Subject: Robot for this season's competition

Hello,

We are a university robotics club and need one robot for this season; we build one a year. It has to drive over the field, gather balls and barrels of about 150 mm from the floor, carry them, and pass them backward over a wall to our partner robot.

The wall is 100 mm high and 50 mm thick. The robot must carry at least six pieces, 4.1 kg in all, and hand over the whole load in one go, within 3 s. We also lose pieces that roll off sideways, so once the match is running we want it to span at least 800 mm across.

At the start everything must fit in a cube of 457.2 mm, as the rules demand. It must then bring itself into working shape without a hand on it. It should drive at 0.6 m/s or more on flat foam tiles, and weigh no more than 9.5 kg, since one person carries it to the field.

Matches are indoors and last two and a half minutes. Packs and air are refilled between matches.

It must take the VEX kit's parts: 12.7 mm hole grid, 1/8 inch square shafts, 7.2 V packs and 2-wire motors. The controller is our Cortex with its radio key. It has ten motor ports and two 4 A breakers. The rules also allow stored air up to 6.9 bar. We choose between several programmed routines at the field, without a computer.

We have a small workshop for assembly and repairs. How the parts are made, and by whom, is up to you.

Regards,
The build captain

## Design

**What the wall and the cube demand**

The load has to clear 100 mm of wall and land at least 50 mm behind the robot. The frame under a deck takes another 27 mm, so the deck's rear edge must end up near 130 mm high. Pieces enter at floor level. The hardest lift is 4.1 kg plus the moving frame. The worst case for stability is the full load raised and hanging over the rear.

A working length that reaches out over 150 mm pieces won't fit in 457.2 mm, and neither will an 800 mm span. Intake, ramp and sides must all fold.

**A tray that rises and tips with one drive**

A fixed ramp with a hinge at the rear is the simplest tipper. At a 14° slope it needs 127 / sin 14° = 525 mm of length, which is longer than the cube. A conveyor could climb more steeply, but it delivers the pieces one after another. I choose a low tray on a four-bar linkage.

With equal links the tray would stay at one angle and need a second drive to empty it. So the cranks are 190.5 mm long and the rockers 118.2 mm, with 106.5 mm between their pins on the tray. Over 94.9° of crank the tray turns 56.6°, from 14° up toward the rear to 42.6° down. Its rear edge then stands 138 mm high and 87 mm behind the rear wheels. The lowest corner of the frame is 116 mm above the floor.

**Torque for the lift**

Tray, ramp and intake come to about 2.9 kg. With the load, 7.0 kg × 9.81 × 0.1905 m = 13.1 N m if it all hangs on the crank pins. The tray's tilt raises the peak to an estimated 13.7 N m. Two large kit motors (1.67 N m stall) through 12:84 teeth give 2 × 1.67 × 7 = 23.4 N m at stall, and I rate them at half, 11.7.

That is too little alone. A rubber band on each side pulls 35 N on a lever of 38.5 mm, together 2.7 N m, which leaves about 11.0 for the motors. Each gear is bolted to its crank, so the 3.175 mm axle carries no lifting torque. With shocks I estimate 64 MPa at the gears' teeth. Acetal stands about 32 for long life, and a broken tooth could drop the loaded tray, so both lift gears are steel and run greased on their steel pinions. A sleeve on the rocker's pivot is the upper stop, and potentiometers read both cranks.

**Fast enough on small wheels**

A 69.85 mm wheel driven directly at 100 rpm gives only 0.37 m/s. Chains from 12 teeth to 6 double that to 0.73 m/s. Each side has three small motors and one large one on a row of five equal gears. They give 4.58 N m at stall, or 2.29 N m at the wheels. The 48-tooth gears sit 50.8 mm apart, exactly four holes, so the bearing flats' nubs set the centres. The wheels' bearings stand in slots with 4 mm of travel to tighten the chains.

Four omni wheels let the robot turn without steering. The rear pair stands near the rails' ends, under the tipping load.

At stall the large motor puts 1.67 N m on its shaft: 1670 / (0.208 × 3.175³) = 251 MPa in shear. Mild steel would twist, so the shafts are hardened and tempered 42CrMo4.

**Taking in 150 mm pieces**

A claw takes one piece at a time. A roller sweeps 343 mm of the front, but in working position its flaps reach 662 mm ahead of the rear wheels' back edge, so it has to swing up for the start anyway. I hang it on two arms and let the pieces lift it. At 45° of lift the flap tips are 171 mm above the floor.

Five wheels of soft flaps leave gaps of 48 mm at most, so no ball slips between them. Two small motors through 2:1 turn the roller at 50 rpm. Light bands carry part of the intake's weight, so a piece lifts it with an estimated 8.5 N. A thin clear lip carries the ramp down to 1.1 mm above the floor.

**Sides that fold without a motor port**

Drive, lift and intake use all ten motor ports, so the wings work by air. A 10 mm cylinder at 6.9 bar pulls with 45 N on a 23.7 mm lever, 1.07 N m. An open wing needs about 0.42 N m. The hinges sit just outside the outer rails' top edges, and the folded wings stand upright with their posts over the deck. The lift is therefore locked until both valves are at open and both wing switches are free.

At the start the roller turns to release the raised ramp. The opening wings then push the upright intake past its balance, and it falls on rubber buffers.

**Making one robot**

For one set, dies and moulds don't pay. The frame is 1.6 mm aluminium 5052, laser-cut and folded, with 2.4 mm plate for the intake's towers and post plates and for the rockers. Steel sheet would weigh nearly three times as much. Folding asks for a 1.6 mm inside radius and holes clear of the bends. The tusks under the ramp are steel, and the wing floors, deck sheet and lip are clear polycarbonate. Posts are sawn and tapped hexagon bar, and spacers are turned acetal. Gears, sprockets, chains, bearings, motors, valves and sensors are bought. The two lift gears are cut to order, since the kit's are acetal.

**Power, leads and service**

One pack feeds the controller. The other feeds a power expander for the four large motors. Two 4 A breakers at their limit for a whole match draw 8 A × 150 s = 0.33 Ah from a 3 Ah pack. The leads from the intake run down the left arm, tower and crank, and cross each pivot near its axis. A potentiometer on the rear rail selects the routine.

The drive sides are built first and joined by cross channels. Then come the pan with its electronics, the tray with its lift, the rear rail, the wings and the intake. The packs are held by releasable ties and are reached with the tray raised. It could crush a hand there, so a removable strut must prop a crank, well above its pivot, against the front end of its tower, strong enough for the lift motors' stall.

**Check against the brief**

- **Starting cube:** met, at 455.7 wide, 454.5 long and 450.9 high. Only 1.5 mm is left in width, so the hinges must be measured at assembly.
- **Unfolding by itself:** to be tested.
- **Six pieces:** two across and three along fit on the tray, with the last pair's centres only about 16 mm ahead of its rear edge; to be tested. Pieces on the wing floors stay there when the tray tips.
- **4.1 kg over the wall:** the geometry is met, with 116 mm over a 100 mm wall and 87 mm of reach. That the torque stays within the motors' rating isn't shown: the estimate, 11.0 of 11.7 N m, leaves only 6%. Tray and bands must be measured, and stronger bands fitted if they fall short. The lift gears' 64 MPa is light for steel teeth, which stand about 140 even unhardened.
- **Handover in 3 s:** to be tested. At the worst torque throughout, the lift takes 94.9 / 45 = 2.1 s, plus slowing before the stop.
- **Span:** met, 890 mm against 800.
- **Speed:** 0.73 m/s unloaded leaves 18% for drag; to be tested.
- **Mass:** not certain yet. I put it at 7.9 to 8.7 kg against 9.5, with 0.45 kg for the two steel lift gears. To be weighed.
- **Match length:** the packs' charge is enough; air use and motor heat are to be tested.
- **Refilling between matches:** missed, because the model has no strut to make the raised tray safe to reach under. Set 140 mm up the crank, the strut would have a lever of about 98 mm, so the motors' stall would press it with 23.4 / 0.098 = 240 N, beside the tray's weight. Still to be worked out are its ends, since the crank runs 11 mm outboard of the tower, and a place on the robot from which it can be taken and set without a hand under the tray.
- **Kit interfaces and routine choice:** met, with the 12.7 mm grid, 3.175 mm square shafts, 7.2 V packs, 2-wire motors, the Cortex with its key, and a selector turned by hand.

Other weak spots:
- Raised, with the load on the rear edge, the robot tips at an estimated 0.28 g, so the drive is held to 0.2 g while the lift is up.
- The flaps need good grip, and upright barrels will be the hardest to take in. Gathering both kinds of piece from the floor is still to be tested, and the flaps must be changed if they slip.
- A jammed front wheel can draw the torque of all four motors on its side. Its gear shaft then carries 4.58 − 0.97 = 3.61 N m beside the sprocket, or 542 MPa, which can twist it. Before release, gear and sprocket must be joined directly, so that this torque bypasses the shaft. The encoder can't prevent the overload, since it shows a jam only once the motors have stalled.
- A stall, or several drives at full load, trips a breaker. The robot's software must therefore limit their joint current, and those limits have yet to be worked out.

design.py (build123d, millimetres) builds the pieces and their assembly, and ends with product, the parts list, where each made piece names the folder of its shop programs. Part 1 of 4:

FILE: design.py
"""A VEX competition robot with a flap intake, a four-bar tipping tray and two air-driven wings."""

import functools
import math

from build123d import *


# ---------------------------------------------------------------- the VEX standard
P = 12.7  # hole grid
HOLE = 4.6  # square frame hole
DIAMOND = 3.4  # small hole between four frame holes
T = 1.6  # sheet
THICK = 2.4  # plate for towers and rockers
BEND = 1.6  # inside radius
CORNER = 2.0
HALF = P + T  # half a channel's width, and its depth
SQUARE, SQUARE_EDGE = 3.175, 0.4  # 1/8 inch square shaft
SQUARE_BORE = 3.25
SHAFT_BORE = 4.25  # round bore that a square shaft turns in
CLEAR = 4.4  # clearance and pivot hole for No. 8
THREAD, THREAD_PITCH, TAP_DRILL = 4.17, 0.794, 3.4  # No. 8-32 UNC
SMALL_THREAD = 3.51  # No. 6-32 UNC
HEAD_D, HEAD_H = 7.9, 2.2
NUT_AF, NUT_H, LOCK_NUT_H = 8.7, 4.0, 5.5
HEX, HEX_THREAD, HEX_DRILL, MOUTH = 6.35, 9.0, 10.5, 4.7  # standoff: across flats, depth of thread and of drill, countersink
PLAY = 0.1
SCREWS = {"1/4": 6.35, "3/8": 9.5, "1/2": 12.7, "5/8": 15.9, "3/4": 19.05, "7/8": 22.2, "1": 25.4, "1-1/4": 31.75, "2": 50.8, "5/16": 7.9}
MOTOR_SCREWS = {"Motor screw": 6.35, "Long motor screw": 9.5}
BOLT_THREAD = 19.05  # the 2 inch screw has a plain shank above it
BEARING_L, BEARING_W, BEARING_H, BEARING_CORNER, BEARING_BORE = 34.3, 12.7, 6.35, 4.0, 4.3
LOW_BEARING_H = 3.2
PILOT, PILOT_H = 4.5, 0.75  # a bearing's nubs and a motor's posts key into the square holes, and so set the gears' centres
LEAD_IN, SHAFT_TIP = 0.5, 2.6  # at each mouth of a bore; a shaft's end is coned to this diameter
COLLAR_D, COLLAR_W = 12.7, 7.0
SET_SCREW_L = 4.75
LOCK_BAR_T, COUPLER_D, COUPLER_L = 3.175, 7.0, 11.4
SPACERS = {"Shaft spacer 3": (12.7, 3.175), "Shaft spacer 7": (12.7, 7.1), "Shaft spacer 13": (12.7, 12.7), "Shaft spacer 19": (12.7, 19.05), "Shaft spacer 22": (12.7, 22.225),
           "Stop sleeve": (12.7, 21.8), "Stop buffer": (25.4, 12.7), "Washer": (9.5, 1.6), "Spacer 5": (8.0, 4.75), "Spacer 6": (9.5, 6.35), "Spacer 9": (9.5, 9.0)}  # diameter, length

# ---------------------------------------------------------------- the kit's high strength gears and chains
MODULE, BACKLASH = 25.4 / 24, 0.15  # 24 diametral pitch
GEAR_W, GEAR_WEB, GEAR_RIM, GEAR_HUB = 12.7, 3.0, 2.0, 12.7
DRIVE_TEETH, LIFT_TEETH, PINION_TEETH, PINION_SHIFT = 48, 84, 12, 0.3  # both meshes are four holes apart
LIFT_BOLTS = [(x * P, y * P) for x in (-1.5, 2.5) for y in (-0.5, 0.5)]  # gear to crank
LIFT_BOSS_D, LIFT_BOSS_H = 8.5, 10.2
CHAIN_PITCH, CHAIN_PIN, CHAIN_EYE, CHAIN_WAIST = 9.78, 4.4, 6.6, 5.0  # VEX high strength chain and tread, 0.385 inch pitch
TAKE_UP, TAKE_UP_SHIFT = 4.0, 1.0  # one shaft of each chain is set in slots: their travel, and their middle from the grid hole
CHAIN_INSIDE, CHAIN_W = 7.0, 12.0
TOOTH_W, HUB_W, TOOTH_SEAT, TOOTH_RISE, TOOTH_FLARE = 6.0, 12.7, 2.35, 2.0, 28
SMALL_SPROCKET, LARGE_SPROCKET, ROLLER_SPROCKET = 6, 12, 30
HUB_D = {SMALL_SPROCKET: 11.0, LARGE_SPROCKET: 16.0, ROLLER_SPROCKET: 16.0}

# ---------------------------------------------------------------- drive base
WHEEL_D, WHEEL_W, WHEEL_HUB = 69.85, 29.0, 31.75
AXLE_Z = WHEEL_D / 2
RAIL_HOLES, RAIL_Y = 35, 24.5 * P
RAIL_TOP, RAIL_BOTTOM = AXLE_Z + HALF, AXLE_Z - HALF
INNER_HOLE_X, OUTER_HOLE_X = 11 * P, 16 * P  # the holes in the rails' flanges
INNER_X, OUTER_X = INNER_HOLE_X + P / 2 + T, OUTER_HOLE_X + P / 2 + T  # the outboard faces of their webs
GEAR_YS = [k * P for k in (16, 20, 24, 28, 32)]
FRONT_CHAIN, REAR_CHAIN = (77.6, 25), (102.1, 30)  # taut centres and links; the rear wheels stand at the rails' end, under the tipping load
FRONT_Y, REAR_Y = GEAR_YS[0] - FRONT_CHAIN[0], GEAR_YS[-1] + REAR_CHAIN[0]
WHEEL_SLOT_YS = (10 * P - TAKE_UP_SHIFT, 40 * P + TAKE_UP_SHIFT)
FRONT_TIE_Y, REAR_TIE_Y = 13.5 * P, 36 * P  # standoffs between the rails
DRIVE_AXLE_L, DRIVE_AXLE_X = 76.2, 137.5
BELLY_HOLES, BELLY_YS = 23, (12 * P, 24 * P, 41 * P)
REAR_RAIL_HOLES, REAR_RAIL_Y, REAR_RAIL_LIFT = 33, 41 * P, 25.4
REAR_RAIL_Z = RAIL_TOP + REAR_RAIL_LIFT + T
SIDE_POST_Y = 20.5 * P
SELECTOR_X, SELECTOR_BACK = P / 2, 22.0

# ---------------------------------------------------------------- lift
LIFT_HOLES, LIFT_Y, LIFT_STEP_Y = 19, 33 * P, 30.5 * P  # tower and motor plate are a row lower ahead of the step
TOWER_X, LIFT_PLATE_X = 4 * P, 7 * P  # the faces toward their feet
CRANK_Y, CRANK_Z = 36 * P, RAIL_BOTTOM + T + 2.5 * P
PINION_Y = CRANK_Y + (LIFT_TEETH + PINION_TEETH) * MODULE / 2
LIFT_TIES = [(42 * P, CRANK_Z), (42 * P, CRANK_Z - P)]  # standoffs between tower and motor plate
LIFT_FEET = [(4.5 * P, BELLY_YS[1]), (4.5 * P, BELLY_YS[2]), (7.5 * P, BELLY_YS[1]), (8 * P, BELLY_YS[2] + P / 2)]  # their screws in the belly channels
ROCKER_BACK, ROCKER_RISE, LUG = 21.0, 49.0, 7.0  # the rocker's pivot from the crank's, and the metal round it
ROCKER_Y, ROCKER_Z = CRANK_Y + ROCKER_BACK, CRANK_Z + ROCKER_RISE
CRANK_L, CRANK_TAIL, CRANK_DROOP, CRANK_FLANGE = 15 * P, 2 * P, 4.5, 7.4
CRANK_X = 70.8  # the face that the gear is bolted to
ROCKER_X, ROCKER_W, ROCKER_HOLES = 62.85, 11.0, 7
LIFT_PEG = 11 * P  # along the crank; a rubber band pulls it toward the rocker's pivot
WINDOW_Y, WINDOW_Z, WINDOW_D = 32 * P, 32.5, 14.0  # the leads pass under the crank
GROMMET_D, GROMMET_BORE, GROMMET_LIP = 17.0, 10.0, 1.2  # a plug passes through it
AXLE_L, PINION_AXLE_L, LIFT_AXLE_X = 57.15, 47.6, 49.8

# ---------------------------------------------------------------- tray: u runs up its slope from the ramp's edge, w stands square on it
TRAY_SLOPE, TRAY_Y = 14, 4.8
DECK_RAIL_HOLES, DECK_RAIL_U = 25, 19 * P
TRAY_Z = RAIL_TOP - (DECK_RAIL_U - HALF) * math.sin(math.radians(TRAY_SLOPE)) + HALF * math.cos(math.radians(TRAY_SLOPE))  # the deck rail lands on the drive rails
RAMP_HOLES, RAMP_ROWS, RAMP_TRIM = 21, 5, 1.5
RAMP_X = RAMP_HOLES * P / 2 - RAMP_TRIM
STRIP_HOLES, STRIP_XS = 13, [k * 4 * P for k in range(-2, 3)]
DECK_STRIP_HOLES, STRIP_TRIM = 6, 1.0
STRIP_JOINT_U = DECK_RAIL_U - (DECK_STRIP_HOLES - 1) * P  # the ramp's strips end where those of the deck rail begin
RAMP_ARM_HOLES, RAMP_ARM_X, RAMP_PIN = 12, 6 * P, (15.5 * P, -P / 2)  # the ramp folds up on two arms for the start
RAMP_STOWED, RAMP_RANGE = 95, 122.2  # as it stands at the start, and where its lip meets the guide strips
CATCH_TURN, BRUSHED_FLAP = 14.5, 10  # the roller turns so far to set a flap in front of the raised lip; the flap behind the lip
LIP_T, LIP_U0, LIP_U1, LIP_BOLT_U = 0.5, -42.0, 26.0, 1.5 * P  # a clear sheet carries the ramp down to the floor
SPINE_HOLES, SPINE_U = 16, DECK_RAIL_U + 2 * HALF - P / 2  # its first hole
SPINE_U0, SPINE_U1 = SPINE_U - P / 2, SPINE_U + (SPINE_HOLES - 0.5) * P
INNER_SPINE_X, OUTER_SPINE_X, SPINE_WAIST = 4.5 * P, 14.5 * P, 12.0
RIB_HOLES, RIB_TRIM, RIB_END, RIB_U = 10, 1.7, 6.0, SPINE_U + P / 2
REAR_RIB_HOLES, REAR_RIB_FLANGE, REAR_RIB_U = 29, 6.0, SPINE_U + 14.5 * P  # in one piece under all four spines, so that the deck can't twist
INNER_LEG_U1 = REAR_RIB_U - HALF - 0.2
ROCKER_U, ROCKER_PIN_W = SPINE_U + 8 * P, -P / 2  # the short rocker tips the deck so far that the load slides off
TUSK_TIP = 7 * P
TUSK_TOP = [(222, -HALF), (215, -11), (204, 0), (10 * P, T), (TUSK_TIP, T)]  # the drop plate goes on under deck rail and ramp
TUSK_BOTTOM = [(TUSK_TIP, -7), (165, -14), (222, -26.5), (250, -26.5)]
PANEL_T, PANEL_X0, PANEL_X1, PANEL_U0, PANEL_U1 = 1.0, 53.5, 185.4, 254.0, 460.4
PANEL_W = T + HEAD_H  # the panels lie on the screw heads
SHEET_X, LACE_HOLE, LACE_X = 70.0, 3.5, INNER_SPINE_X + 4.6  # the clear sheet between the panels is laced in with them
EDGE_TIE_US, FRONT_TIE_X = [SPINE_U + k * P for k in range(1, 14, 2)], 10.5 * P
FRAME_BOLTS = [(SPINE_U, -1.5 * P), (SPINE_U + 2 * P, -1.5 * P), (SPINE_U + 2 * P, -P / 2)]  # drop plate and tower to their spines
ARM_U, ARM_W = SPINE_U - 5 * P, 7.5 * P  # the intake's pivot
STOP_REACH, STOP_TAIL = 4 * P, 2.5 * P  # where the arm meets its stops, ahead of and behind its pivot

# ---------------------------------------------------------------- intake
ARM_SLOPE, ARM_HOLES, ARM_TAIL = 15, 22, 3 * P
ARM_FLOAT, ARM_RANGE = 45, 90 + ARM_SLOPE  # a game piece lifts the arms so far; for the start they stand upright
ARM_PEG = (1.5 * P, P / 2)  # on the tail; rubber bands pull it down and carry only a third of the intake's weight, so that the intake stays on its stop when the tray tips
ROLLER_REACH = 17 * P
CHEEK_X = 16.5 * P  # where arm and cheek meet
INTAKE_W, SHAFT_JOINT_X = 455.0, 1.5 * P
ROLLER_XS = (-152.4, -82.55, -12.7, 73.025, 152.4)
FLAPS, FLAP_TIP, FLAP_W, FLAP_ROOT_T, FLAP_TIP_T = 15, 86.0, 38.1, 3.0, 1.4
CARRIER_R, CARRIER_H, CARRIER_W = 49.0, 5.0, 7.0
BEAD_R, BEAD_H, BEAD_W = 50.2, 2.0, 4.6  # a flap's root slides into the T slot of its link
CROSS_HOLES, CROSS_Y, CROSS_Z = 35, -21.6, 193.5  # the cross angle's inside corner
CHEEK_HOLES, CHEEK_ROWS = 7, 5
CHEEK_Y, CHEEK_TOP = CROSS_Y + 2 * T + CHEEK_ROWS * P / 2, CROSS_Z + 2 * P
CHEEK_BOLTS = [(a * P, n * P) for a in (-13.5, -11.5) for n in (-0.5, 0.5)]  # along and across the arm
CROSS_BRACKET_Z = CROSS_Z - 1.5 * P  # its bolt in the cheek
INTAKE_CHAIN_C, INTAKE_CHAIN_LINKS = 116.9, 33  # taut centres and links
INTAKE_SLOT_Z, INTAKE_MOTOR_GAP = CROSS_Z + P / 2 + TAKE_UP_SHIFT, 31.75
INTAKE_MOTOR_TIES = [(-2 * P, -P), (2 * P, -2 * P)]  # standoffs between motor plate and cheek, from the motor's shaft
GUIDE_X, GUIDE_LEGS, GUIDE_RISE = 8 * P, (2, 4, 7), 60
TALL_POSTS, TAIL_POST = [(-87.5, 139.7, 114.3), (-4.5 * P, 127.0, 114.3)], -2.5 * P  # place on the arm, lower and upper length
POST_X, POST_BOLT_X, POST_BOLTS = 179.5, CHEEK_X - T - P / 2, (-6.5 * P, TAIL_POST)  # a plate holds the posts inboard of the folded wing's spar
LINK_D, LINK_H = 11.5, 12.7
BAND_X, BAND_W, BAND_T, BANDS = 39.0, 3.0, 1.0, 3
LIFT_BAND_T, ARM_BAND_T = 0.8, 1.0  # as they lie stretched
SWITCH_L, SWITCH_W, SWITCH_BASE, SWITCH_HOLES = 46.2, 28.0, 6.0, 3 * P
BUTTON_D, BUTTON_TOP, BUTTON_EDGE, BUTTON_TRAVEL = 23.1, 24.0, 2.5, 3.0

# ---------------------------------------------------------------- wings
WING_X, WING_Z = 221.5, RAIL_TOP + P / 2  # the hinge: the folded wing stands on the outer rail, within the 457.2 mm starting cube of the VEX rules
RAIL_GAP, CLEVIS_Y = OUTER_X - T - INNER_X, 28.5 * P
WING_Y, SPAR_Z = CLEVIS_Y - RAIL_GAP / 2 - T, WING_Z + 1.5 * P  # the spar's front face and its middle
WING_RANGE, SPAR_HOLES, WING_ANGLE_HOLES = 90, 18, 16
STOWING = [(63, 93), (86.5, ARM_RANGE), (WING_RANGE, ARM_RANGE)]  # wing and intake fold together into the cube, so that their posts pass between each other
WING_ROOT = WING_X - P / 2
WING_TIP = WING_ROOT + SPAR_HOLES * P
WING_ROW_Y = WING_Y + T + P / 2  # the holes in the spar's flanges
WING_POST_X = WING_TIP - P / 2
FENCE_HOLES = (3, 8, 15)  # along the wing angle: the hanging post and the two that carry the rail
SPAR_POST_XS = (WING_TIP - 2.5 * P, WING_TIP - 8.5 * P)  # at the start the upright intake's posts lie between these two
FLOOR_BOLT_XS = (WING_POST_X, WING_POST_X - P, WING_POST_X - 7 * P, WING_POST_X - 11 * P)
HEEL_HOLES, HEEL_X, HEEL_Y = 5, WING_X + 2 * P, WING_Y + T + RAIL_GAP  # it carries the hinge's second bearing and the rod's pin
LADDER = [(WING_X, SPAR_Z - P / 2), (WING_X + 4 * P, SPAR_Z + P / 2)]  # standoffs from spar to heel
EAR_R, EAR_PLAY = 6.3, 0.35
EAR_YS = WING_Y - BEARING_H - EAR_PLAY, HEEL_Y + T + BEARING_H + EAR_PLAY  # the insides of the clevis
HINGE_PIN_D, HINGE_PIN_L, HINGE_BORE = 4.0, 100.0, 4.2
WING_SWITCH_Y, FINGER_X = 35 * P, WING_X + 1.5 * P  # a standoff on the heel presses the switch while the wing is folded
ROD_PIN_Z = SPAR_Z + P / 2
CYLINDER_X, CYLINDER_Z, STROKE, CYLINDER_EYE, ROD_EYE, ROD_NECK = 78.5, 70.0, 50.8, 8.0, 5.4, 10.0
CYLINDER_Y, CYLINDER_L = HEEL_Y - NUT_H - PLAY - ROD_EYE / 2, math.hypot(HEEL_X - CYLINDER_X, ROD_PIN_Z - CYLINDER_Z)
BRACKET_Y, BRACKET_BOLT_YS = CYLINDER_Y + CYLINDER_EYE / 2 + PLAY + NUT_H, (32 * P, 33 * P)
BRACKET_EAR, BRACKET_END = 17.0, 6.0  # the height of its ear, and the metal beyond the pin

STANDOFFS = {"Standoff 25": 25.4, "Standoff 29": 2 * HALF, "Standoff 32": INTAKE_MOTOR_GAP, "Standoff 37": LIFT_PLATE_X - T - TOWER_X, "Standoff 62": RAIL_GAP,
             "Post 76": 76.2, "Post 102": 101.6, "Post 114": 114.3, "Post 127": 127.0, "Post 140": 139.7, "Post 152": 152.4, "Post 165": 165.1}

# ---------------------------------------------------------------- the bay
PAN_Z, PAN_X = RAIL_BOTTOM + T, 100.0
PAN_BOLTS = [(x * P, 11.5 * P) for x in (-7, 7)]  # the controller's rear bolts hold its other end
PACK_L, PACK_W, PACK_H = 132.0, 46.0, 23.0
CRADLE_HOLES, CRADLE_ROWS, CRADLE_Z, CRADLE_BOLT_XS = 7, 4, 5.5, (-2 * P, 2 * P)  # the front pack lies low, in a channel of its own
CRADLE_Y = BELLY_YS[0] + HALF + T + CRADLE_ROWS * P / 2
FRONT_PACK_Y, BAY_PACK_X, BAY_PACK_Y = CRADLE_Y + 1, -23.0, 300.0
BAY_PACK_TIE_YS, TANK_TIE_YS = (272.0, 340.0), (280.0, 372.0)
EXPANDER_W, EXPANDER_L, EXPANDER_H, EXPANDER_AT = 46.0, 34.0, 16.0, (-23.0, 385.0)
EXPANDER_FEET, EXPANDER_SUPPLY = [(-17.0, -9.0), (17.0, -9.0)], (0.0, -9.0)  # the power expander and its bolts
TANK_D, TANK_X, TANK_Y, TANK_L, TANK_NECK, TANK_OUTLETS = 38.0, 25.0, 262.0, 134.0, 24.0, 9.0  # its fitting
DRIVER_L, DRIVER_H, DRIVER_T = 38.0, 16.0, 6.0
FRONT_DRIVERS, REAR_DRIVERS = (86.0, 199.0), (LIFT_PLATE_X + P, CRANK_Y)  # three for the small motors, two for the large
VALVE_Y, VALVE_Z = 26 * P, CRANK_Z - P
CORTEX_W, CORTEX_L, CORTEX_H, CORTEX_Y = 96.5, 114.3, 25.4, 471.0
CORTEX_FEET, FOOT_T = [(x * 2 * P, y * (BELLY_YS[2] - P / 2 - CORTEX_Y)) for x in (-1, 1) for y in (-1, 1)], 3.0
PIN_PITCH, PIN, PIN_GRIP, PIN_L, PORT_PITCH = 2.54, 0.64, 0.04, 6.0, 3.7  # VEX plugs: pins at 2.54, which the sockets' contacts grip
PLUG_W, PLUG_KEY, PLUG_H, SOCKET_DEPTH, SOCKET_PLAY = 2.6, 1.0, 14.0, 6.0, 0.2
POWER_PLUG, POWER_PITCH, POWER_PIN = (12.0, 7.0, 20.0), 6.0, 2.0
PORTS = {"digital": (-32.0, -16.0, 12), "analogue": (-32.0, 23.0, 8), "motor": (32.0, 0.0, 10)}  # x, middle y and count of each bank of ports
BATTERY_PORT, RADIO_Y = (0.0, -51.0), -32.0
RADIO_W, RADIO_L, RADIO_H, USB_A = 28.0, 62.0, 9.0, (12.0, 12.0, 4.5)  # the key's plug is a USB-A
TIE_T, TIE_W, TIE_SLOT = 1.0, 2.5, (4.0, 1.6)
CROSS_TIE_XS, CROSS_FOOT_TIE_X = (-11 * P, -4 * P, 9 * P, 12 * P), -15 * P
JOINER_X, JOINER = -72.0, (26.0, 5.6, 3.0)  # a plug in the right motor's lead
ARM_TIES, TOWER_TIE, RAIL_TIE_XS, CRANK_TIE = (5.5 * P, 8.5 * P), (ARM_U + 1.5 * P, 2.5 * P), (-6 * P, -11 * P), 8.5 * P  # they hold the intake's leads

X, Y, Z = Vector(1, 0, 0), Vector(0, 1, 0), Vector(0, 0, 1)
ON = (Align.CENTER, Align.CENTER, Align.MIN)
UNDER = (Align.CENTER, Align.CENTER, Align.MAX)


def polar(radius, angle):
    return Vector(radius * math.cos(math.radians(angle)), radius * math.sin(math.radians(angle)))


def turned(x, y, angle):
    v = Vector(x, y).rotate(Axis.Z, angle)
    return v.X, v.Y


class Frame:
    """Coordinates of one side of the robot (x runs outboard), shifted and sloped about the x axis."""

    def __init__(self, side=1, y=0.0, z=0.0, slope=0.0):
        self.side, self.origin, self.slope = side, Vector(0, y, z), slope

    def way(self, v):
        v = Vector(v).rotate(Axis.X, self.slope)
        return Vector(self.side * v.X, v.Y, v.Z)

    def point(self, p):
        return self.origin + self.way(p)

    def local(self, p):
        return turned(p.Y - self.origin.Y, p.Z - self.origin.Z, -self.slope)

    def place(self, at, x=None, y=None, z=None):
        """A piece's place, from its origin and two of its axes."""
        x, y, z = (None if v is None else self.way(v) for v in (x, y, z))
        return Plane(self.point(at), x_dir=y.cross(z) if x is None else x, z_dir=x.cross(y) if z is None else z).location


def tray_frame(side=1):
    return Frame(side, TRAY_Y, TRAY_Z, TRAY_SLOPE)


def crank_frame(side=1):
    return Frame(side, CRANK_Y, CRANK_Z, CRANK_DROOP)


def cylinder_place(side):
    return Frame(side).place((CYLINDER_X, CYLINDER_Y, CYLINDER_Z), x=(HEEL_X - CYLINDER_X, 0, ROD_PIN_Z - CYLINDER_Z), z=-Y)


ARM_PIVOT = tray_frame().point((0, ARM_U, ARM_W))


def arm_frame(side=1):
    return Frame(side, ARM_PIVOT.Y, ARM_PIVOT.Z, ARM_SLOPE)


ROLLER_AXIS = arm_frame().point((0, -ROLLER_REACH, 0))
CRANK_PIN = crank_frame().point((0, -CRANK_L, 0))
ROCKER_PIN = tray_frame().point((0, ROCKER_U, ROCKER_PIN_W))
ROCKER_L = math.hypot(ROCKER_Y - ROCKER_PIN.Y, ROCKER_Z - ROCKER_PIN.Z)
INTAKE_MOTOR_Z = ROLLER_AXIS.Z + math.sqrt(INTAKE_CHAIN_C**2 - (CHEEK_Y - ROLLER_AXIS.Y) ** 2)
INTAKE_CHAIN_SLOPE = math.degrees(math.atan2(INTAKE_MOTOR_Z - ROLLER_AXIS.Z, CHEEK_Y - ROLLER_AXIS.Y))
LIFT_STOP = math.asin((HALF + SPACERS["Stop sleeve"][0] / 2) / math.hypot(ROCKER_BACK, ROCKER_RISE))  # the crank meets the sleeve on the rocker's pivot
LIFT_RANGE = math.floor(10 * (180 + CRANK_DROOP - math.degrees(math.atan2(ROCKER_RISE, ROCKER_BACK) + LIFT_STOP))) / 10
LIFT_BAND_X, ARM_BAND_X = 59.9, CHEEK_X + 2.2
LIFT_BAND = crank_frame().point((LIFT_BAND_X, -LIFT_PEG, 0)), Vector(LIFT_BAND_X, ROCKER_Y, ROCKER_Z)
ARM_BAND = tray_frame().point((ARM_BAND_X, *FRAME_BOLTS[-1])), arm_frame().point((ARM_BAND_X, *ARM_PEG))
STOP_SLEEVES = ("Stop buffer", "Shaft spacer 13")  # the rubber takes the intake's fall at the start
STOP_NS = [-HALF - SPACERS[sleeve][0] / 2 for sleeve in STOP_SLEEVES]
ARM_STOPS = [tray_frame().local(arm_frame().point((0, *p))) for p in ((-STOP_REACH, STOP_NS[0]), turned(STOP_TAIL, STOP_NS[1], -ARM_RANGE))]


# ================================================================ perforated sheet
def row(count, middle=0.0):
    return [middle + (k - (count - 1) / 2) * P for k in range(count)]


def grid(xs, ys):
    return [(x, y) for x in xs for y in ys]


def vex_holes(holes, rows, middle=0.0):
    """The holes of one leg; a leg of two rows has a third, staggered row between them."""
    return grid(row(holes), row(rows, middle)) + (grid(row(holes - 1), [middle]) if rows == 2 else [])


def away_from(points, others, gap=7.0):
    return [p for p in points if all(math.dist(p, q) > gap for q in others)]


def box_outline(x0, y0, x1, y1):
    return [(x0, y0), (x1, y0), (x1, y1), (x0, y1)]


def leg(outline, squares=(), diamonds=(), rounds=(), folds=(), corner=CORNER, round_d=CLEAR, windows=(), window_d=WINDOW_D, slots=()):
    """A flat leg with its holes; a slot takes the place of a square hole. Its corners are rounded, but for those on the lines y = folds."""
    with BuildSketch() as shape:
        Polygon(*outline, align=None)
        if free := [v for v in shape.vertices() if all(abs(v.Y - y) > 1e-6 for y in folds)]:
            fillet(free, corner)
    punches = [(away_from(squares, slots, HOLE), Wire.make_rect(HOLE, HOLE)), (diamonds, Wire.make_rect(DIAMOND, DIAMOND).rotate(Axis.Z, 45)), (rounds, Wire.make_circle(round_d / 2)),
               (windows, Wire.make_circle(window_d / 2)), (slots, Wire.make_rect(HOLE + TAKE_UP, HOLE))]
    return Face(shape.face().outer_wire(), [punch.moved(Pos(*at)) for points, punch in punches for at in points])


def within(points, outline, margin):
    """The points that lie inside an outline, clear of its edges."""
    face = leg(outline)
    return [p for p in points if face.is_inside(p) and face.outer_wire().distance_to(p) > margin]


def flat(outline, squares=(), diamonds=(), rounds=(), thickness=T, **more):
    """A flat plate about z = 0."""
    with BuildPart() as plate:
        extrude(Pos(0, 0, -thickness / 2) * leg(outline, squares, diamonds, rounds, **more), amount=thickness, dir=Z)
    return plate.part


def strip(holes, trim=0.0):
    return flat(box_outline(trim - holes * P / 2, -P / 2, holes * P / 2 - trim, P / 2), vex_holes(holes, 1), corner=4)


def folded(length, web, flanges):
    """A web on z = 0 with flanges folded up along x. Each flange is the y of its inside, the way that its outside lies, and its leg."""
    with BuildPart() as part:
        with BuildSketch(Plane.YZ):
            for y, out, _ in flanges:
                with Locations((y - out * BEND, T + BEND)):
                    Circle(BEND + T)
                    Circle(BEND, mode=Mode.SUBTRACT)
            with Locations(*((y + out * (T - BEND) / 2, (T + BEND) / 2) for y, out, _ in flanges)):
                Rectangle(BEND + T, BEND + T, mode=Mode.INTERSECT)
        extrude(amount=length / 2, both=True)
        extrude(web, amount=T, dir=Z)
        for y, out, flange in flanges:
            extrude(Plane.XZ.offset(-y) * flange, amount=T, dir=Y * out)
    return part.part


def flange(length, depth, squares, rounds=(), outline=None, windows=()):
    return leg(outline or box_outline(-length / 2, T + BEND, length / 2, T + depth), away_from(away_from(squares, rounds), windows, 13), rounds=rounds, folds=[T + BEND], windows=windows)


def channel(holes, rows=2, trim=0.0, side=None, slots=()):
    """A channel along x: the back of its web on z = 0, its flanges up."""
    length, y = holes * P - 2 * trim, rows * P / 2
    web = leg(box_outline(-length / 2, BEND - y, length / 2, y - BEND), vex_holes(holes, rows), folds=[BEND - y, y - BEND], slots=slots)
    side = side or flange(length, P, vex_holes(holes, 1, T + P / 2))
    return folded(length, web, [(-y, -1, side), (y, 1, side)])


def angle(holes, base=2, upright=2, trim=0.0, stagger=True, side=None):
    """An angle along x: its base on z = 0 toward +y, the inside of its upright on y = 0."""
    length = holes * P - 2 * trim
    pattern = lambda rows, middle: vex_holes(holes, rows, middle) if stagger else grid(row(holes), row(rows, middle))
    web = leg(box_outline(-length / 2, BEND, length / 2, base * P), pattern(base, base * P / 2), folds=[BEND])
    return bracket(length, web, side or flange(length, upright * P, pattern(upright, T + upright * P / 2)))


def bracket(length, base, upright):
    """The same from two legs that are given."""
    return folded(length, base, [(0, -1, upright)])


def mirrored(right):
    with BuildPart() as part:
        add(right)
        mirror(about=Plane.YZ, mode=Mode.REPLACE)
    return part.part


def make_drive_rail():
    """The wheels' bearings slide in slots, to take up the chains."""
    return channel(RAIL_HOLES, slots=[(x, 0) for y in WHEEL_SLOT_YS for x in row(3, y - RAIL_Y)])


def make_belly_channel():
    return channel(BELLY_HOLES)


def make_rear_rail():
    return angle(REAR_RAIL_HOLES, upright=1)


def make_deck_rail():
    return channel(DECK_RAIL_HOLES)


def make_rib():
    """Its flanges are cut back at both ends, to clear the drive gears."""
    end, full = RIB_HOLES * P / 2 - RIB_TRIM, 3 * P
    half = [(end, T + BEND), (end, RIB_END), (full + 2, RIB_END), (full, HALF)]
    return channel(RIB_HOLES, trim=RIB_TRIM, side=flange(2 * end, P, vex_holes(6, 1, T + P / 2), outline=half + [(-x, z) for x, z in reversed(half)]))


def make_rear_rib():
    """Its flanges are shallow, for the rockers pass under it."""
    return channel(REAR_RIB_HOLES, trim=RIB_TRIM, side=flange(REAR_RIB_HOLES * P - 2 * RIB_TRIM, REAR_RIB_FLANGE, []))


def make_battery_cradle():
    return channel(CRADLE_HOLES, CRADLE_ROWS, side=flange(CRADLE_HOLES * P, P, vex_holes(CRADLE_HOLES, 1, RAIL_BOTTOM - T - P / 2 - CRADLE_Z)))


def make_crank():
    length = CRANK_TAIL + CRANK_L + P
    return channel(round(length / P), side=flange(length, CRANK_FLANGE, []))


def make_intake_arm():
    return channel(ARM_HOLES)


def make_wing_spar():
    return channel(SPAR_HOLES)


def make_wing_clevis():
    """x runs up; its ears rise to the hinge, above the rail's edge."""
    y, up, out = (EAR_YS[1] - EAR_YS[0]) / 2, WING_Z - AXLE_Z, WING_X - OUTER_X
    web = leg(box_outline(-P, BEND - y, P, y - BEND), grid([0], row(6)), folds=[BEND - y, y - BEND])
    outline = [(-P, T + BEND), (P, T + BEND), (up + 3, out - EAR_R), (up + EAR_R, out - 3), (up + EAR_R, out + EAR_R), (-P, out + EAR_R)]
    ear = leg(outline, rounds=[(up, out)], folds=[T + BEND], round_d=HINGE_BORE)
    return folded(2 * P, web, [(-y, -1, ear), (y, 1, ear)])


def make_wing_heel():
    length, bolts = HEEL_HOLES * P, HEEL_Y - WING_ROW_Y
    base = leg(box_outline(-length / 2, BEND, length / 2, RAIL_GAP), grid(row(HEEL_HOLES), row(4, bolts - 1.5 * P)), folds=[BEND])
    return bracket(length, base, flange(length, HALF + P, vex_holes(HEEL_HOLES, 2, T + HALF)))


def lift_upright():
    """Of tower and motor plate (x runs forward): three rows high at the gears, with a lug for the rocker."""
    x, z, end, step, top = LIFT_Y - ROCKER_Y, ROCKER_Z - RAIL_BOTTOM, LIFT_HOLES * P / 2, LIFT_Y - LIFT_STEP_Y, T + 3 * P
    outline = [(-end, T + BEND), (end, T + BEND), (end, top - P), (step + P / 2, top - P), (step, top), (x + 2 * P, top), (x + LUG, z + LUG), (x - LUG, z + LUG), (x - 2 * P, top), (-end, top)]
    holes = within(vex_holes(LIFT_HOLES, 3, T + 1.5 * P), outline, 4.5) + grid([x], [z - P, z - 2 * P])
    return flange(2 * end, 0, holes, [(x, z)], outline, [(LIFT_Y - WINDOW_Y, WINDOW_Z - RAIL_BOTTOM)])


@functools.cache
def make_lift_motor_plate_right():
    """Its foot is a row wider behind the drive motors."""
    end = LIFT_HOLES * P / 2
    outline = [(-end, BEND), (end, BEND), (end, P), (-P / 2, P), (-P / 2, 2 * P), (-end, 2 * P)]
    return bracket(2 * end, leg(outline, within(vex_holes(LIFT_HOLES, 2, P), outline, 4), folds=[BEND]), lift_upright())


def make_lift_motor_plate_left():
    return mirrored(make_lift_motor_plate_right())


@functools.cache
def make_lift_tower_right():
    return angle(LIFT_HOLES, base=1, side=lift_upright())


def make_lift_tower_left():
    return mirrored(make_lift_tower_right())


def make_spine():
    """The middle of its leg is cut back, for the cylinder and its tube pass under it; that stretch has no holes."""
    end, step = SPINE_HOLES * P / 2, 4 * P
    half = [(end, T + BEND), (end, T + 2 * P), (step, T + 2 * P), (step - P / 2, T + SPINE_WAIST)]
    outline = half + [(-x, z) for x, z in reversed(half)]
    return angle(SPINE_HOLES, stagger=False, side=flange(2 * end, 0, grid([x for x in row(SPINE_HOLES) if abs(x) > step], row(2, T + P)), outline=outline))


@functools.cache
def make_inner_spine_right():
    """Its leg (x runs rearward from the leg's middle) ends at the rear rib; its top goes on over it."""
    x, middle = (INNER_LEG_U1 - SPINE_U0) / 2, (SPINE_U1 - INNER_LEG_U1) / 2
    outline = [(-x, BEND), (x, BEND), (x + 2 * middle, BEND + 1), (x + 2 * middle, 2 * P), (-x, 2 * P)]
    top = leg(outline, grid(row(SPINE_HOLES, middle), row(2, P)), folds=[BEND])
    return bracket(2 * x, top, flange(2 * x, 2 * P, grid(row(SPINE_HOLES - 2, middle - P), row(2, T + P))))


def make_inner_spine_left():
    return mirrored(make_inner_spine_right())


def make_corner_bracket():
    return angle(2, base=2, upright=1, stagger=False)


@functools.cache
def make_cylinder_bracket():
    """The right one; x runs up from the cylinder's eye. It is bolted outside the motor plate."""
    x, low, pin = BRACKET_EAR / 2, CRANK_Z - CYLINDER_Z, LIFT_PLATE_X - CYLINDER_X
    ys = [y - BRACKET_Y - T for y in BRACKET_BOLT_YS]
    outline = [(-x, BEND), (x, BEND), (x, ys[-1] + P / 2), (low - P / 2, ys[-1] + P / 2), (low - P / 2, ys[0] - P / 2)]
    return bracket(BRACKET_EAR, leg(outline, grid([low], ys), folds=[BEND]), flange(BRACKET_EAR, pin + BRACKET_END, [], [(0, T + pin)]))


def make_cylinder_bracket_left():
    return mirrored(make_cylinder_bracket())


def make_cross_bracket():
    return angle(2, side=flange(2 * P, 2 * P - T, grid(row(2), [CROSS_Z - T - CROSS_BRACKET_Z])))


def make_cross_angle():
    return angle(CROSS_HOLES)


def make_wing_angle():
    return angle(WING_ANGLE_HOLES)


def make_chain_guard():
    return angle(CHEEK_ROWS, base=2, upright=1, trim=RIB_TRIM, stagger=False)


@functools.cache
def make_cheek_right():
    """A wide channel (x runs down) whose web goes on as a tongue to the sloping arm. Motor and bearing slide in slots, to take up the chain."""
    x, y = CHEEK_HOLES * P / 2, CHEEK_ROWS * P / 2

    def on_arm(along, across):
        p = arm_frame().point((0, along, across))
        return CHEEK_TOP - x - p.Z, CHEEK_Y - p.Y

    front, neck, rear = on_arm(CHEEK_BOLTS[0][0] - 8, -P), on_arm(CHEEK_BOLTS[0][0] - 8, 9), on_arm(CHEEK_BOLTS[-1][0] + 5, -P)
    bolts = [on_arm(*p) for p in CHEEK_BOLTS]
    outline = [(-x, BEND - y), (x, BEND - y), (x + 5, rear[1]), rear, front, neck, (x + 6, y - BEND - 1), (x, y - BEND), (-x, y - BEND)]
    slots = [(CHEEK_TOP - x - INTAKE_SLOT_Z - up, -back) for back, up in grid(row(3), [0]) + INTAKE_MOTOR_TIES]
    web = leg(outline, vex_holes(CHEEK_HOLES, CHEEK_ROWS) + away_from(grid([x + P / 2], row(3)), bolts), rounds=bolts, folds=[BEND - y, y - BEND], slots=slots)
    side = flange(2 * x, P, vex_holes(CHEEK_HOLES, 1, T + P / 2))
    return folded(2 * x, web, [(-y, -1, side), (y, 1, side)])


def make_cheek_left():
    return mirrored(make_cheek_right())


def make_guide_strip():
    """Bolted behind the cross angle; it runs back level, then rises."""
    foot, level, rising = (n * P for n in GUIDE_LEGS)
    knee = Vector(0, foot + T / 2, T + level)
    slope = Vector(0, math.sin(math.radians(GUIDE_RISE)), math.cos(math.radians(GUIDE_RISE)))
    tip = knee + slope * rising
    with BuildPart() as guide:
        with BuildSketch(Plane.YZ):
            with BuildLine():
                FilletPolyline((0, T / 2), (knee.Y, T / 2), (knee.Y, knee.Z), (tip.Y, tip.Z), radius=BEND + T / 2)
            trace(line_width=T)
        extrude(amount=P / 2, both=True)
        legs = [Plane((0, 0, T / 2), X, Z), Plane((0, knee.Y, T), X, -Y), Plane(knee, X, X.cross(slope))]
        for plane, holes in zip(legs, GUIDE_LEGS):
            with Locations(plane):
                with Locations(*grid([0], row(holes, holes * P / 2))):
                    Box(HOLE, HOLE, T, mode=Mode.SUBTRACT)
    return guide.part


def make_ramp_plate():
    y = RAMP_ROWS * P / 2
    return flat(box_outline(-RAMP_X, -y, RAMP_X, y), vex_holes(RAMP_HOLES, RAMP_ROWS), grid(row(RAMP_HOLES - 1), row(RAMP_ROWS - 1)))


def make_ramp_lip():
    return flat(box_outline(-RAMP_X, LIP_U0, RAMP_X, LIP_U1), rounds=grid(STRIP_XS[::2], [LIP_BOLT_U]), thickness=LIP_T, corner=5)


def make_ramp_strip():
    return strip(STRIP_HOLES, STRIP_TRIM)


def make_deck_strip():
    return strip(DECK_STRIP_HOLES, STRIP_TRIM)


def make_ramp_arm():
    """Its two ends are alike, so it serves both sides."""
    holes = vex_holes(RAMP_ARM_HOLES, 1, T + P / 2)
    return angle(RAMP_ARM_HOLES, base=1, side=flange(RAMP_ARM_HOLES * P, P, holes, [holes[0], holes[-1]]))


def make_wing_rail():
    return strip(FENCE_HOLES[-1] - FENCE_HOLES[0] + 1)


def make_wing_brace():
    return strip(6)


def make_rocker():
    x = (ROCKER_L + ROCKER_W) / 2
    return flat(box_outline(-x, -ROCKER_W / 2, x, ROCKER_W / 2), vex_holes(ROCKER_HOLES, 1), rounds=[(-ROCKER_L / 2, 0), (ROCKER_L / 2, 0)], thickness=THICK, corner=5)


def make_drop_plate():
    """It takes the crank's pin; the ramp is hinged to its tusk, and lies on it."""
    (u, w), rail, rear = tray_frame().local(CRANK_PIN), DECK_RAIL_U + HALF + CORNER, SPINE_U + 2.5 * P
    outline = [*TUSK_BOTTOM, (u - 7, w - 7), (u + 8, w - 7), (rear, -2 * P), (rear, -BEND - 0.2), (rail, -BEND - 0.2), (rail, -HALF), *TUSK_TOP]
    return flat(outline, grid(row(3, SPINE_U + P), row(2, -P)), rounds=[(u, w), RAMP_PIN])


def make_intake_tower():
    (u, w), front, rear = ARM_STOPS[0], SPINE_U - 2.5 * P, SPINE_U + 2.5 * P
    outline = [(front, -2 * P), (rear, -2 * P), (rear, 0), (ARM_U + P, ARM_W + 9), (ARM_U - P, ARM_W + 9), (u - 8, w + 6), (u - 8, w - 6), (front, 0)]
    pins = [(ARM_U, ARM_W), *ARM_STOPS]
    return flat(outline, away_from(within(grid(row(11, ARM_U + 2 * P), row(10, 3 * P)), outline, 5.5), pins, 10), rounds=pins, thickness=THICK)


def make_intake_motor_plate():
    return flat(box_outline(-2.5 * P, -1.5 * P, 2.5 * P, 1.5 * P), vex_holes(5, 3))


def make_post_plate():
    posts = [along for along, _, _ in TALL_POSTS] + [TAIL_POST]
    outline = box_outline(POST_X - P / 2, posts[0] - P / 2, POST_BOLT_X + P / 2, TAIL_POST + P / 2)
    return flat(outline, rounds=grid([POST_X], posts) + grid([POST_BOLT_X], POST_BOLTS), thickness=THICK)


def make_switch_bracket():
    top = SWITCH_HOLES + P / 2
    outline = [(-4.5 * P, -P / 2), (4.5 * P, -P / 2), (4.5 * P, P / 2), (P / 2, P / 2), (P / 2, top), (-P / 2, top), (-P / 2, P / 2), (-4.5 * P, P / 2)]
    return flat(outline, vex_holes(9, 1) + grid([0], row(3, 2 * P)))


def make_selector_plate():
    return flat([(-2 * P, -P / 2), (2 * P, -P / 2), (2 * P, P), (P, SELECTOR_BACK), (-P, SELECTOR_BACK), (-2 * P, P)], grid(row(3), [0, P]))


def wing_floor_holes():
    return [(x, WING_ROW_Y) for x in FLOOR_BOLT_XS] + [(WING_POST_X, WING_ROW_Y + k * P) for k in FENCE_HOLES]


def make_wing_floor():
    front, rear, tip = WING_Y + T, WING_Y + T + WING_ANGLE_HOLES * P, WING_TIP - 2
    heel_x, heel_y = HEEL_X + HEEL_HOLES * P / 2 + 2, EAR_YS[1]  # it is cut away round the heel and the switch
    switch_x, switch_y = WING_X + BUTTON_TOP - P / 2, WING_SWITCH_Y + SWITCH_L / 2 + 2
    outline = [(heel_x, front), (tip, front), (tip, rear), (WING_ROOT, rear), (WING_ROOT, switch_y), (switch_x, switch_y), (switch_x, heel_y), (heel_x, heel_y)]
    return flat(outline, rounds=wing_floor_holes(), corner=6)


def make_deck_panel():
    ties = [(LACE_X, u) for u in EDGE_TIE_US] + grid(row(2, FRONT_TIE_X), [SPINE_U])
    return flat(box_outline(PANEL_X0, PANEL_U0, PANEL_X1, PANEL_U1), rounds=ties, thickness=PANEL_T, round_d=LACE_HOLE)


def rib_bolts(u):
    """At the inner and the outer spine, across a rib's two rows."""
    return [(INNER_SPINE_X + P / 2, u - P / 2), (INNER_SPINE_X + 1.5 * P, u + P / 2)], [(OUTER_SPINE_X - 1.5 * P, u + P / 2), (OUTER_SPINE_X - P / 2, u + P / 2)]


def make_deck_sheet():
    """It lies on the inner spines, under the panels' edges; the ribs' screw heads stand in its large holes."""
    laces = [(s * x, u) for s in (-1, 1) for x in (PANEL_X0 - TIE_T / 2, LACE_X) for u in EDGE_TIE_US]
    heads = [(s * x, u) for s in (-1, 1) for x, u in (rib_bolts(RIB_U)[0][0], rib_bolts(REAR_RIB_U)[0][0])]
    return flat(box_outline(-SHEET_X, SPINE_U0, SHEET_X, SPINE_U1), rounds=laces, round_d=LACE_HOLE, windows=heads, window_d=HEAD_D + 0.6)


def make_belly_pan():
    front, step, rear, narrow = BELLY_YS[0] - HALF, LIFT_Y - LIFT_HOLES * P / 2 - 2, BELLY_YS[2] + HALF - 2, TOWER_X - T - 0.7
    half = [(PAN_X, front), (PAN_X, step), (narrow, step), (narrow, rear)]
    feet = [(x, CORTEX_Y + y) for x, y in CORTEX_FEET] + [(EXPANDER_AT[0] + x, EXPANDER_AT[1] + y) for x, y in EXPANDER_FEET]
    sides = lambda middle, width: (middle - (width + TIE_T) / 2, middle + (width + TIE_T) / 2)
    with BuildPart() as pan:
        add(flat(half + [(-x, y) for x, y in reversed(half)], rounds=PAN_BOLTS + feet))
        with BuildSketch():
            with Locations((0, FRONT_PACK_Y)):  # the front pack lifts out through it
                Rectangle(PACK_L + 4, PACK_W + 4)
            slots = grid(sides(BAY_PACK_X, PACK_W), BAY_PACK_TIE_YS) + [(x, FRONT_DRIVERS[1]) for s in (-1, 1) for x in sides(s * FRONT_DRIVERS[0], DRIVER_H)]
            with Locations(*slots):  # for the ties
                Rectangle(*TIE_SLOT, rotation=90)
            with Locations(*grid(sides(TANK_X, 23.4), TANK_TIE_YS)):
                Rectangle(3.6, TIE_SLOT[0])
        extrude(amount=T, both=True, mode=Mode.SUBTRACT)
    return pan.part

# ================================================================ turned pieces
def tapped_hole(thread, drill):
    """What a No. 8-32 tap and its drill take away, from z = 0 down."""
    point = TAP_DRILL / 2 / math.tan(math.radians(59))
    with BuildPart() as hole:
        with BuildSketch(Plane.XZ):
            Polygon((0, 0), (0, -drill - point), (TAP_DRILL / 2, -drill), (TAP_DRILL / 2, -thread), (THREAD / 2, -thread), (THREAD / 2, (THREAD - MOUTH) / 2), (MOUTH / 2, 0), align=None)
        revolve(axis=Axis.Z)
    return hole.part


def make_standoff(name):
    length = STANDOFFS[name]
    with BuildPart() as standoff:
        with BuildSketch():
            RegularPolygon(HEX / 2, 6, major_radius=False)
        extrude(amount=length)
        hole = tapped_hole(HEX_THREAD, HEX_DRILL)
        with Locations(Pos(0, 0, length), Rot(180, 0, 0)):
            add(hole, mode=Mode.SUBTRACT)
    return standoff.part


def make_spacer(name):
    diameter, length = SPACERS[name]
    with BuildPart() as spacer:
        Cylinder(diameter / 2, length, align=ON)
        chamfer(spacer.edges().filter_by(GeomType.CIRCLE), 0.3)
        Hole(CLEAR / 2)
    return spacer.part


AXLES = {"Drive axle": DRIVE_AXLE_L, "Short axle": AXLE_L, "Pinion axle": PINION_AXLE_L, "Selector shaft": 31.75,
         "Long roller shaft": INTAKE_W / 2 + SHAFT_JOINT_X - PLAY, "Short roller shaft": INTAKE_W / 2 - SHAFT_JOINT_X - PLAY}


def coned(bar, length):
    """A bar on z = 0 with a lead-in cone at each end."""
    half = [(SHAFT_TIP / 2, 0), (SHAFT_TIP / 2 + 1, 1)]
    with BuildPart() as shaft:
        extrude(bar, amount=length)
        with BuildSketch(Plane.XZ):
            Polygon((0, 0), *half, *((r, length - z) for r, z in reversed(half)), (0, length), align=None)
        revolve(axis=Axis.Z, mode=Mode.INTERSECT)
    return shaft.part


def make_axle(name):
    with BuildSketch() as bar:
        RectangleRounded(SQUARE, SQUARE, SQUARE_EDGE)
    return coned(bar.sketch, AXLES[name])


def make_hinge_pin():
    with BuildSketch() as bar:
        Circle(HINGE_PIN_D / 2)
    return coned(bar.sketch, HINGE_PIN_L)


# ================================================================ bought parts of the VEX kit: outer shapes with their mounting faces and holes
def make_collar():
    with BuildPart() as collar:
        Cylinder(COLLAR_D / 2, COLLAR_W, align=ON)
        Hole(SHAFT_BORE / 2)
        chamfer(collar.edges().filter_by(GeomType.CIRCLE), 0.3)
        with BuildSketch(Plane.YZ.offset(0.5)):
            with Locations((0, COLLAR_W / 2)):
                Circle(THREAD / 2)
        extrude(amount=COLLAR_D, mode=Mode.SUBTRACT)
    return collar.part


def square_bore(length):
    """What the bore of a steel insert takes away, from z = 0 up, with its lead-ins."""
    with BuildPart() as bore:
        for z, size in ((0, SQUARE_BORE + 2 * LEAD_IN), (LEAD_IN, SQUARE_BORE), (length - LEAD_IN, SQUARE_BORE), (length, SQUARE_BORE + 2 * LEAD_IN)):
            with BuildSketch(Plane.XY.offset(z)):
                Rectangle(size, size)
        loft(ruled=True)
    return bore.part


def make_coupler():
    with BuildPart() as coupler:
        Cylinder(COUPLER_D / 2, COUPLER_L, align=ON)
        add(square_bore(COUPLER_L), mode=Mode.SUBTRACT)
    return coupler.part


def make_lock_bar():
    with BuildPart() as bar:
        with BuildSketch():
            RectangleRounded(BEARING_L, BEARING_W, BEARING_CORNER)
            with Locations((-P, 0), (P, 0)):
                Circle(BEARING_BORE / 2, mode=Mode.SUBTRACT)
        extrude(amount=LOCK_BAR_T)
        add(square_bore(LOCK_BAR_T), mode=Mode.SUBTRACT)
    return bar.part


def make_bearing(height=BEARING_H):
    """It stands on z = 0; four nubs round each outer hole reach into the corners of a square frame hole."""
    with BuildPart() as bearing:
        with BuildSketch():
            RectangleRounded(BEARING_L, BEARING_W, BEARING_CORNER)
        extrude(amount=height)
        with Locations(*grid(row(3), [0])):
            with Locations((0, 0, height)):
                CounterSinkHole(BEARING_BORE / 2, BEARING_BORE / 2 + LEAD_IN, counter_sink_angle=90)
        with BuildSketch():
            with Locations((-P, 0), (P, 0)):
                Rectangle(PILOT, PILOT)
                Circle(HOLE / 2, mode=Mode.SUBTRACT)
        extrude(amount=-PILOT_H)
    return bearing.part


def gear_outline(teeth, shift=0.0):
    """Involute teeth of 20 degrees, with a gap on +x."""
    pressure = math.radians(20)
    pitch = MODULE * teeth / 2
    base, tip, root = pitch * math.cos(pressure), pitch + MODULE * (1 + shift), pitch - MODULE * (1.25 - shift)
    involute = lambda a: math.tan(a) - a
    thickness = MODULE * (math.pi / 2 + 2 * shift * math.tan(pressure)) - BACKLASH
    half = lambda r: math.degrees(thickness / 2 / pitch + involute(pressure) - involute(math.acos(min(base / r, 1))))
    foot, step = max(base, root), 360 / teeth
    with BuildLine() as tooth:
        for way in (-1, 1):
            ThreePointArc(*(polar(r, step / 2 + way * half(r)) for r in (foot, (foot + tip) / 2, tip)))
            if foot > root:
                Line(polar(root, step / 2 + way * half(foot)), polar(foot, step / 2 + way * half(foot)))
        Line(polar(tip, step / 2 - half(tip)), polar(tip, step / 2 + half(tip)))
        Line(polar(root, step / 2 + half(foot)), polar(root, 1.5 * step - half(foot)))
    return Face(Wire([edge.rotate(Axis.Z, k * step) for k in range(teeth) for edge in tooth.edges()]))


ROLLER_WINDOWS = (26.0, 6, 20.0)  # circle's radius, count, diameter


def make_gear(teeth, shift=0.0, bolts=()):
    """On z = 0. A large one has a web between hub and rim, and bosses for its bolts."""
    rim = MODULE * (teeth / 2 - 1.25 + shift) - GEAR_RIM
    with BuildPart() as gear:
        extrude(gear_outline(teeth, shift), amount=GEAR_W, dir=Z)
        if rim > GEAR_HUB:
            with BuildSketch(Plane.XY, Plane.XY.offset((GEAR_W + GEAR_WEB) / 2)):
                Circle(rim)
                Circle(GEAR_HUB / 2, mode=Mode.SUBTRACT)
            extrude(amount=(GEAR_W - GEAR_WEB) / 2, mode=Mode.SUBTRACT)
        if bolts:
            with Locations(*bolts):
                Cylinder(LIFT_BOSS_D / 2, LIFT_BOSS_H, align=ON)
                Hole(BEARING_BORE / 2)
        add(square_bore(GEAR_W), mode=Mode.SUBTRACT)
    return gear.part


def pitch_radius(teeth):
    return CHAIN_PITCH / 2 / math.sin(math.pi / teeth)


def tooth_gap(teeth):
    """The gap on +x: where its seat ends, and a point out on its flank."""
    seat = Vector(pitch_radius(teeth), 0) + polar(TOOTH_SEAT, 90 + TOOTH_FLARE)
    return seat, seat + polar(5.5, TOOTH_FLARE)


def make_sprocket(teeth):
    """About z = 0, with a seat on +x."""
    radius, (seat, flank) = pitch_radius(teeth), tooth_gap(teeth)
    with BuildSketch() as gap:
        with BuildLine():
            Polyline(seat, flank, (flank.X, -flank.Y), (seat.X, -seat.Y))
            ThreePointArc((seat.X, -seat.Y), (radius - TOOTH_SEAT, 0), seat)
        make_face()
    with BuildPart() as sprocket:
        with BuildSketch():
            Circle(radius + TOOTH_RISE)
            with PolarLocations(0, teeth):
                add(gap.sketch, mode=Mode.SUBTRACT)
            if teeth == ROLLER_SPROCKET:
                with PolarLocations(*ROLLER_WINDOWS[:2]):
                    Circle(ROLLER_WINDOWS[2] / 2, mode=Mode.SUBTRACT)
        extrude(amount=TOOTH_W / 2, both=True)
        Cylinder(HUB_D[teeth] / 2, HUB_W)
        with Locations((0, 0, -HUB_W / 2)):
            add(square_bore(HUB_W), mode=Mode.SUBTRACT)
    return sprocket.part


def port(bank, k):
    """Port k of a bank, counted from 1."""
    x, y, count = PORTS[bank]
    return x, y + (k - (count + 1) / 2) * PORT_PITCH


def port_place(bank, k):
    """The keys lie toward the middle."""
    return Location(port(bank, k), 180 * (PORTS[bank][0] > 0))


def port_ways(bank, k):
    return 2 if bank == "motor" and k in (1, PORTS[bank][2]) else 3


def expander_ports():
    """Four outputs, then four inputs."""
    return [Location((side * (k + 1) * PORT_PITCH, 9), 90) for side in (-1, 1) for k in range(4)]


def make_plug(ways, play=0.0):
    """On z = 0, with its key at +x and its pins below. With play it is what the socket takes away."""
    length, pin = ways * PIN_PITCH + 0.2, PIN - PIN_GRIP * bool(play)
    with BuildPart() as plug:
        with BuildSketch():
            Rectangle(length + play, PLUG_W + play)
            with Locations((length / 2, 0)):
                Rectangle(2 * PLUG_KEY + play, PLUG_KEY + play)
        extrude(amount=PLUG_H)
        with GridLocations(PIN_PITCH, 0, ways, 1):
            Box(pin, pin, PIN_L + play, align=UNDER)
    return plug.part


def make_power_plug(play=0.0):
    """Two ways; one corner is cut off, so it goes in one way only."""
    length, width, height = POWER_PLUG
    with BuildPart() as plug:
        Box(length + play, width + play, height, align=ON)
        chamfer(plug.edges().filter_by(Axis.Z).sort_by(Axis((0, 0, 0), (1, 1, 0)))[-1], 2)
        with GridLocations(POWER_PITCH, 0, 2, 1):
            Cylinder((POWER_PIN - PIN_GRIP * bool(play)) / 2, PIN_L + play, align=UNDER)
    return plug.part


def electric_box(width, length, height, feet, sockets, supply):
    """A case on z = 0 with a well for each screw, and keyed sockets in its top."""
    with BuildPart() as case:
        with BuildSketch():
            RectangleRounded(width, length, 4)
        extrude(amount=height)
        chamfer(case.edges().group_by(Axis.Z)[-1], 1)
        with Locations(*((x, y, height) for x, y in feet)):
            CounterBoreHole(CLEAR / 2, HEAD_D / 2 + 0.5, height - FOOT_T)
        with Locations((0, 0, height - SOCKET_DEPTH)):
            for ways, places in sockets.items():
                with Locations(*places):
                    add(make_plug(ways, SOCKET_PLAY), mode=Mode.SUBTRACT)
            with Locations(supply):
                add(make_power_plug(SOCKET_PLAY), mode=Mode.SUBTRACT)
    return case.part


def make_controller():
    """The radio key lies in a trough and plugs forward into the USB host socket; the power switch is at the back."""
    ports = [(bank, k + 1) for bank, (_, _, count) in PORTS.items() for k in range(count)]
    sockets = {ways: [port_place(*p) for p in ports if port_ways(*p) == ways] for ways in (2, 3)}
    with BuildPart() as cortex:
        add(electric_box(CORTEX_W, CORTEX_L, CORTEX_H, CORTEX_FEET, sockets, BATTERY_PORT))
        with Locations((0, RADIO_Y, CORTEX_H - RADIO_H / 2)):
            Box(RADIO_W + 1, CORTEX_L, RADIO_H + SOCKET_PLAY, align=(Align.CENTER, Align.MIN, Align.CENTER), mode=Mode.SUBTRACT)
            Box(USB_A[0] + SOCKET_PLAY, USB_A[1] + SOCKET_PLAY, USB_A[2] - PIN_GRIP, align=(Align.CENTER, Align.MAX, Align.CENTER), mode=Mode.SUBTRACT)
        with Locations((CORTEX_W / 3, CORTEX_L / 2, CORTEX_H / 2)):
            Box(6, 6, 4)
    return cortex.part


def make_power_expander():
    return electric_box(EXPANDER_W, EXPANDER_L, EXPANDER_H, EXPANDER_FEET, {3: expander_ports()}, EXPANDER_SUPPLY)


def make_radio():
    """About z = 0; its plug points to -y."""
    with BuildPart() as radio:
        with BuildSketch():
            RectangleRounded(RADIO_W, RADIO_L, 3, align=(Align.CENTER, Align.MIN))
        extrude(amount=RADIO_H / 2, both=True)
        chamfer(radio.edges().group_by(Axis.Z)[-1], 1.5)
        Box(*USB_A, align=(Align.CENTER, Align.MAX, Align.CENTER))
    return radio.part


def make_screw(length, thread=THREAD, head=HEAD_D, height=HEAD_H):
    with BuildPart() as screw:
        with BuildSketch(Plane.XZ):
            with BuildLine():
                Polyline((head / 4, height), (0, height), (0, -length), (thread / 2, -length), (thread / 2, 0), (head / 2, 0), (head / 2, 0.4))
                RadiusArc((head / 4, height), (head / 2, 0.4), head / 2)
            make_face()
        revolve(axis=Axis.Z)
        with BuildSketch(Plane.XY.offset(height)):
            RegularPolygon(0.15 * head, 6, major_radius=False)
        extrude(amount=-1.6, mode=Mode.SUBTRACT)
    return screw.part


def make_motor_screw(name):
    return make_screw(MOTOR_SCREWS[name], SMALL_THREAD, 6.6, 1.9)


def make_set_screw():
    with BuildPart() as screw:
        Cylinder(THREAD / 2, SET_SCREW_L, align=UNDER)
        with BuildSketch():
            RegularPolygon(1, 6, major_radius=False)
        extrude(amount=-2, mode=Mode.SUBTRACT)
    return screw.part


def make_keps_nut():
    with BuildPart() as nut:
        Cylinder(4.65, 0.8, align=ON)
        with BuildSketch(Plane.XY.offset(0.8)):
            RegularPolygon(NUT_AF / 2, 6, major_radius=False)
        extrude(amount=NUT_H - 0.8)
        Hole(THREAD / 2)
    return nut.part


def make_lock_nut():
    with BuildPart() as nut:
        with BuildSketch():
            RegularPolygon(NUT_AF / 2, 6, major_radius=False)
        extrude(amount=3.8)
        Cylinder(4.0, LOCK_NUT_H, align=ON)
        Hole(THREAD / 2)
    return nut.part


MOTORS = {"269": (38.0, 20.0, 40.0, 7.5), "393": (40.0, 24.6, 44.0, 9.5)}  # along the screws, across, along the shaft, from the shaft to the near end
SOCKET_D, SOCKET_L = 7.6, 10.0


def make_motor(size):
    """The mounting face on z = 0, the output at the origin, two posts with No. 6-32 threads along +x."""
    long, wide, deep, nose = MOTORS[size]
    with BuildPart() as motor:
        with BuildSketch():
            with Locations((long / 2 - nose, 0)):
                RectangleRounded(long, wide, 3)
        extrude(amount=-deep)
        chamfer(motor.edges().group_by(Axis.Z)[0] + motor.edges().group_by(Axis.Z)[-1], 1.4)
        Hole(SOCKET_D / 2 + 0.04, SOCKET_L + 0.1)
        with Locations((P, 0), (2 * P, 0)):
            Cylinder(PILOT / 2, PILOT_H, align=ON)
            Hole(SMALL_THREAD / 2, 7)
    return motor.part


def square_hub(diameter, z0, z1, floor=0.0):
    with BuildPart() as hub:
        with Locations((0, 0, z0)):
            Cylinder(diameter / 2, z1 - z0, align=ON)
        with Locations((0, 0, z0 + floor)):
            Box(SQUARE_BORE, SQUARE_BORE, z1 - z0, align=ON, mode=Mode.SUBTRACT)
    return hub.part


def make_motor_output():
    return square_hub(SOCKET_D, -SOCKET_L, -0.1, 1.0)


ENCODER_H, POT_H, SENSOR_EAR = 15.0, 12.0, 3.0
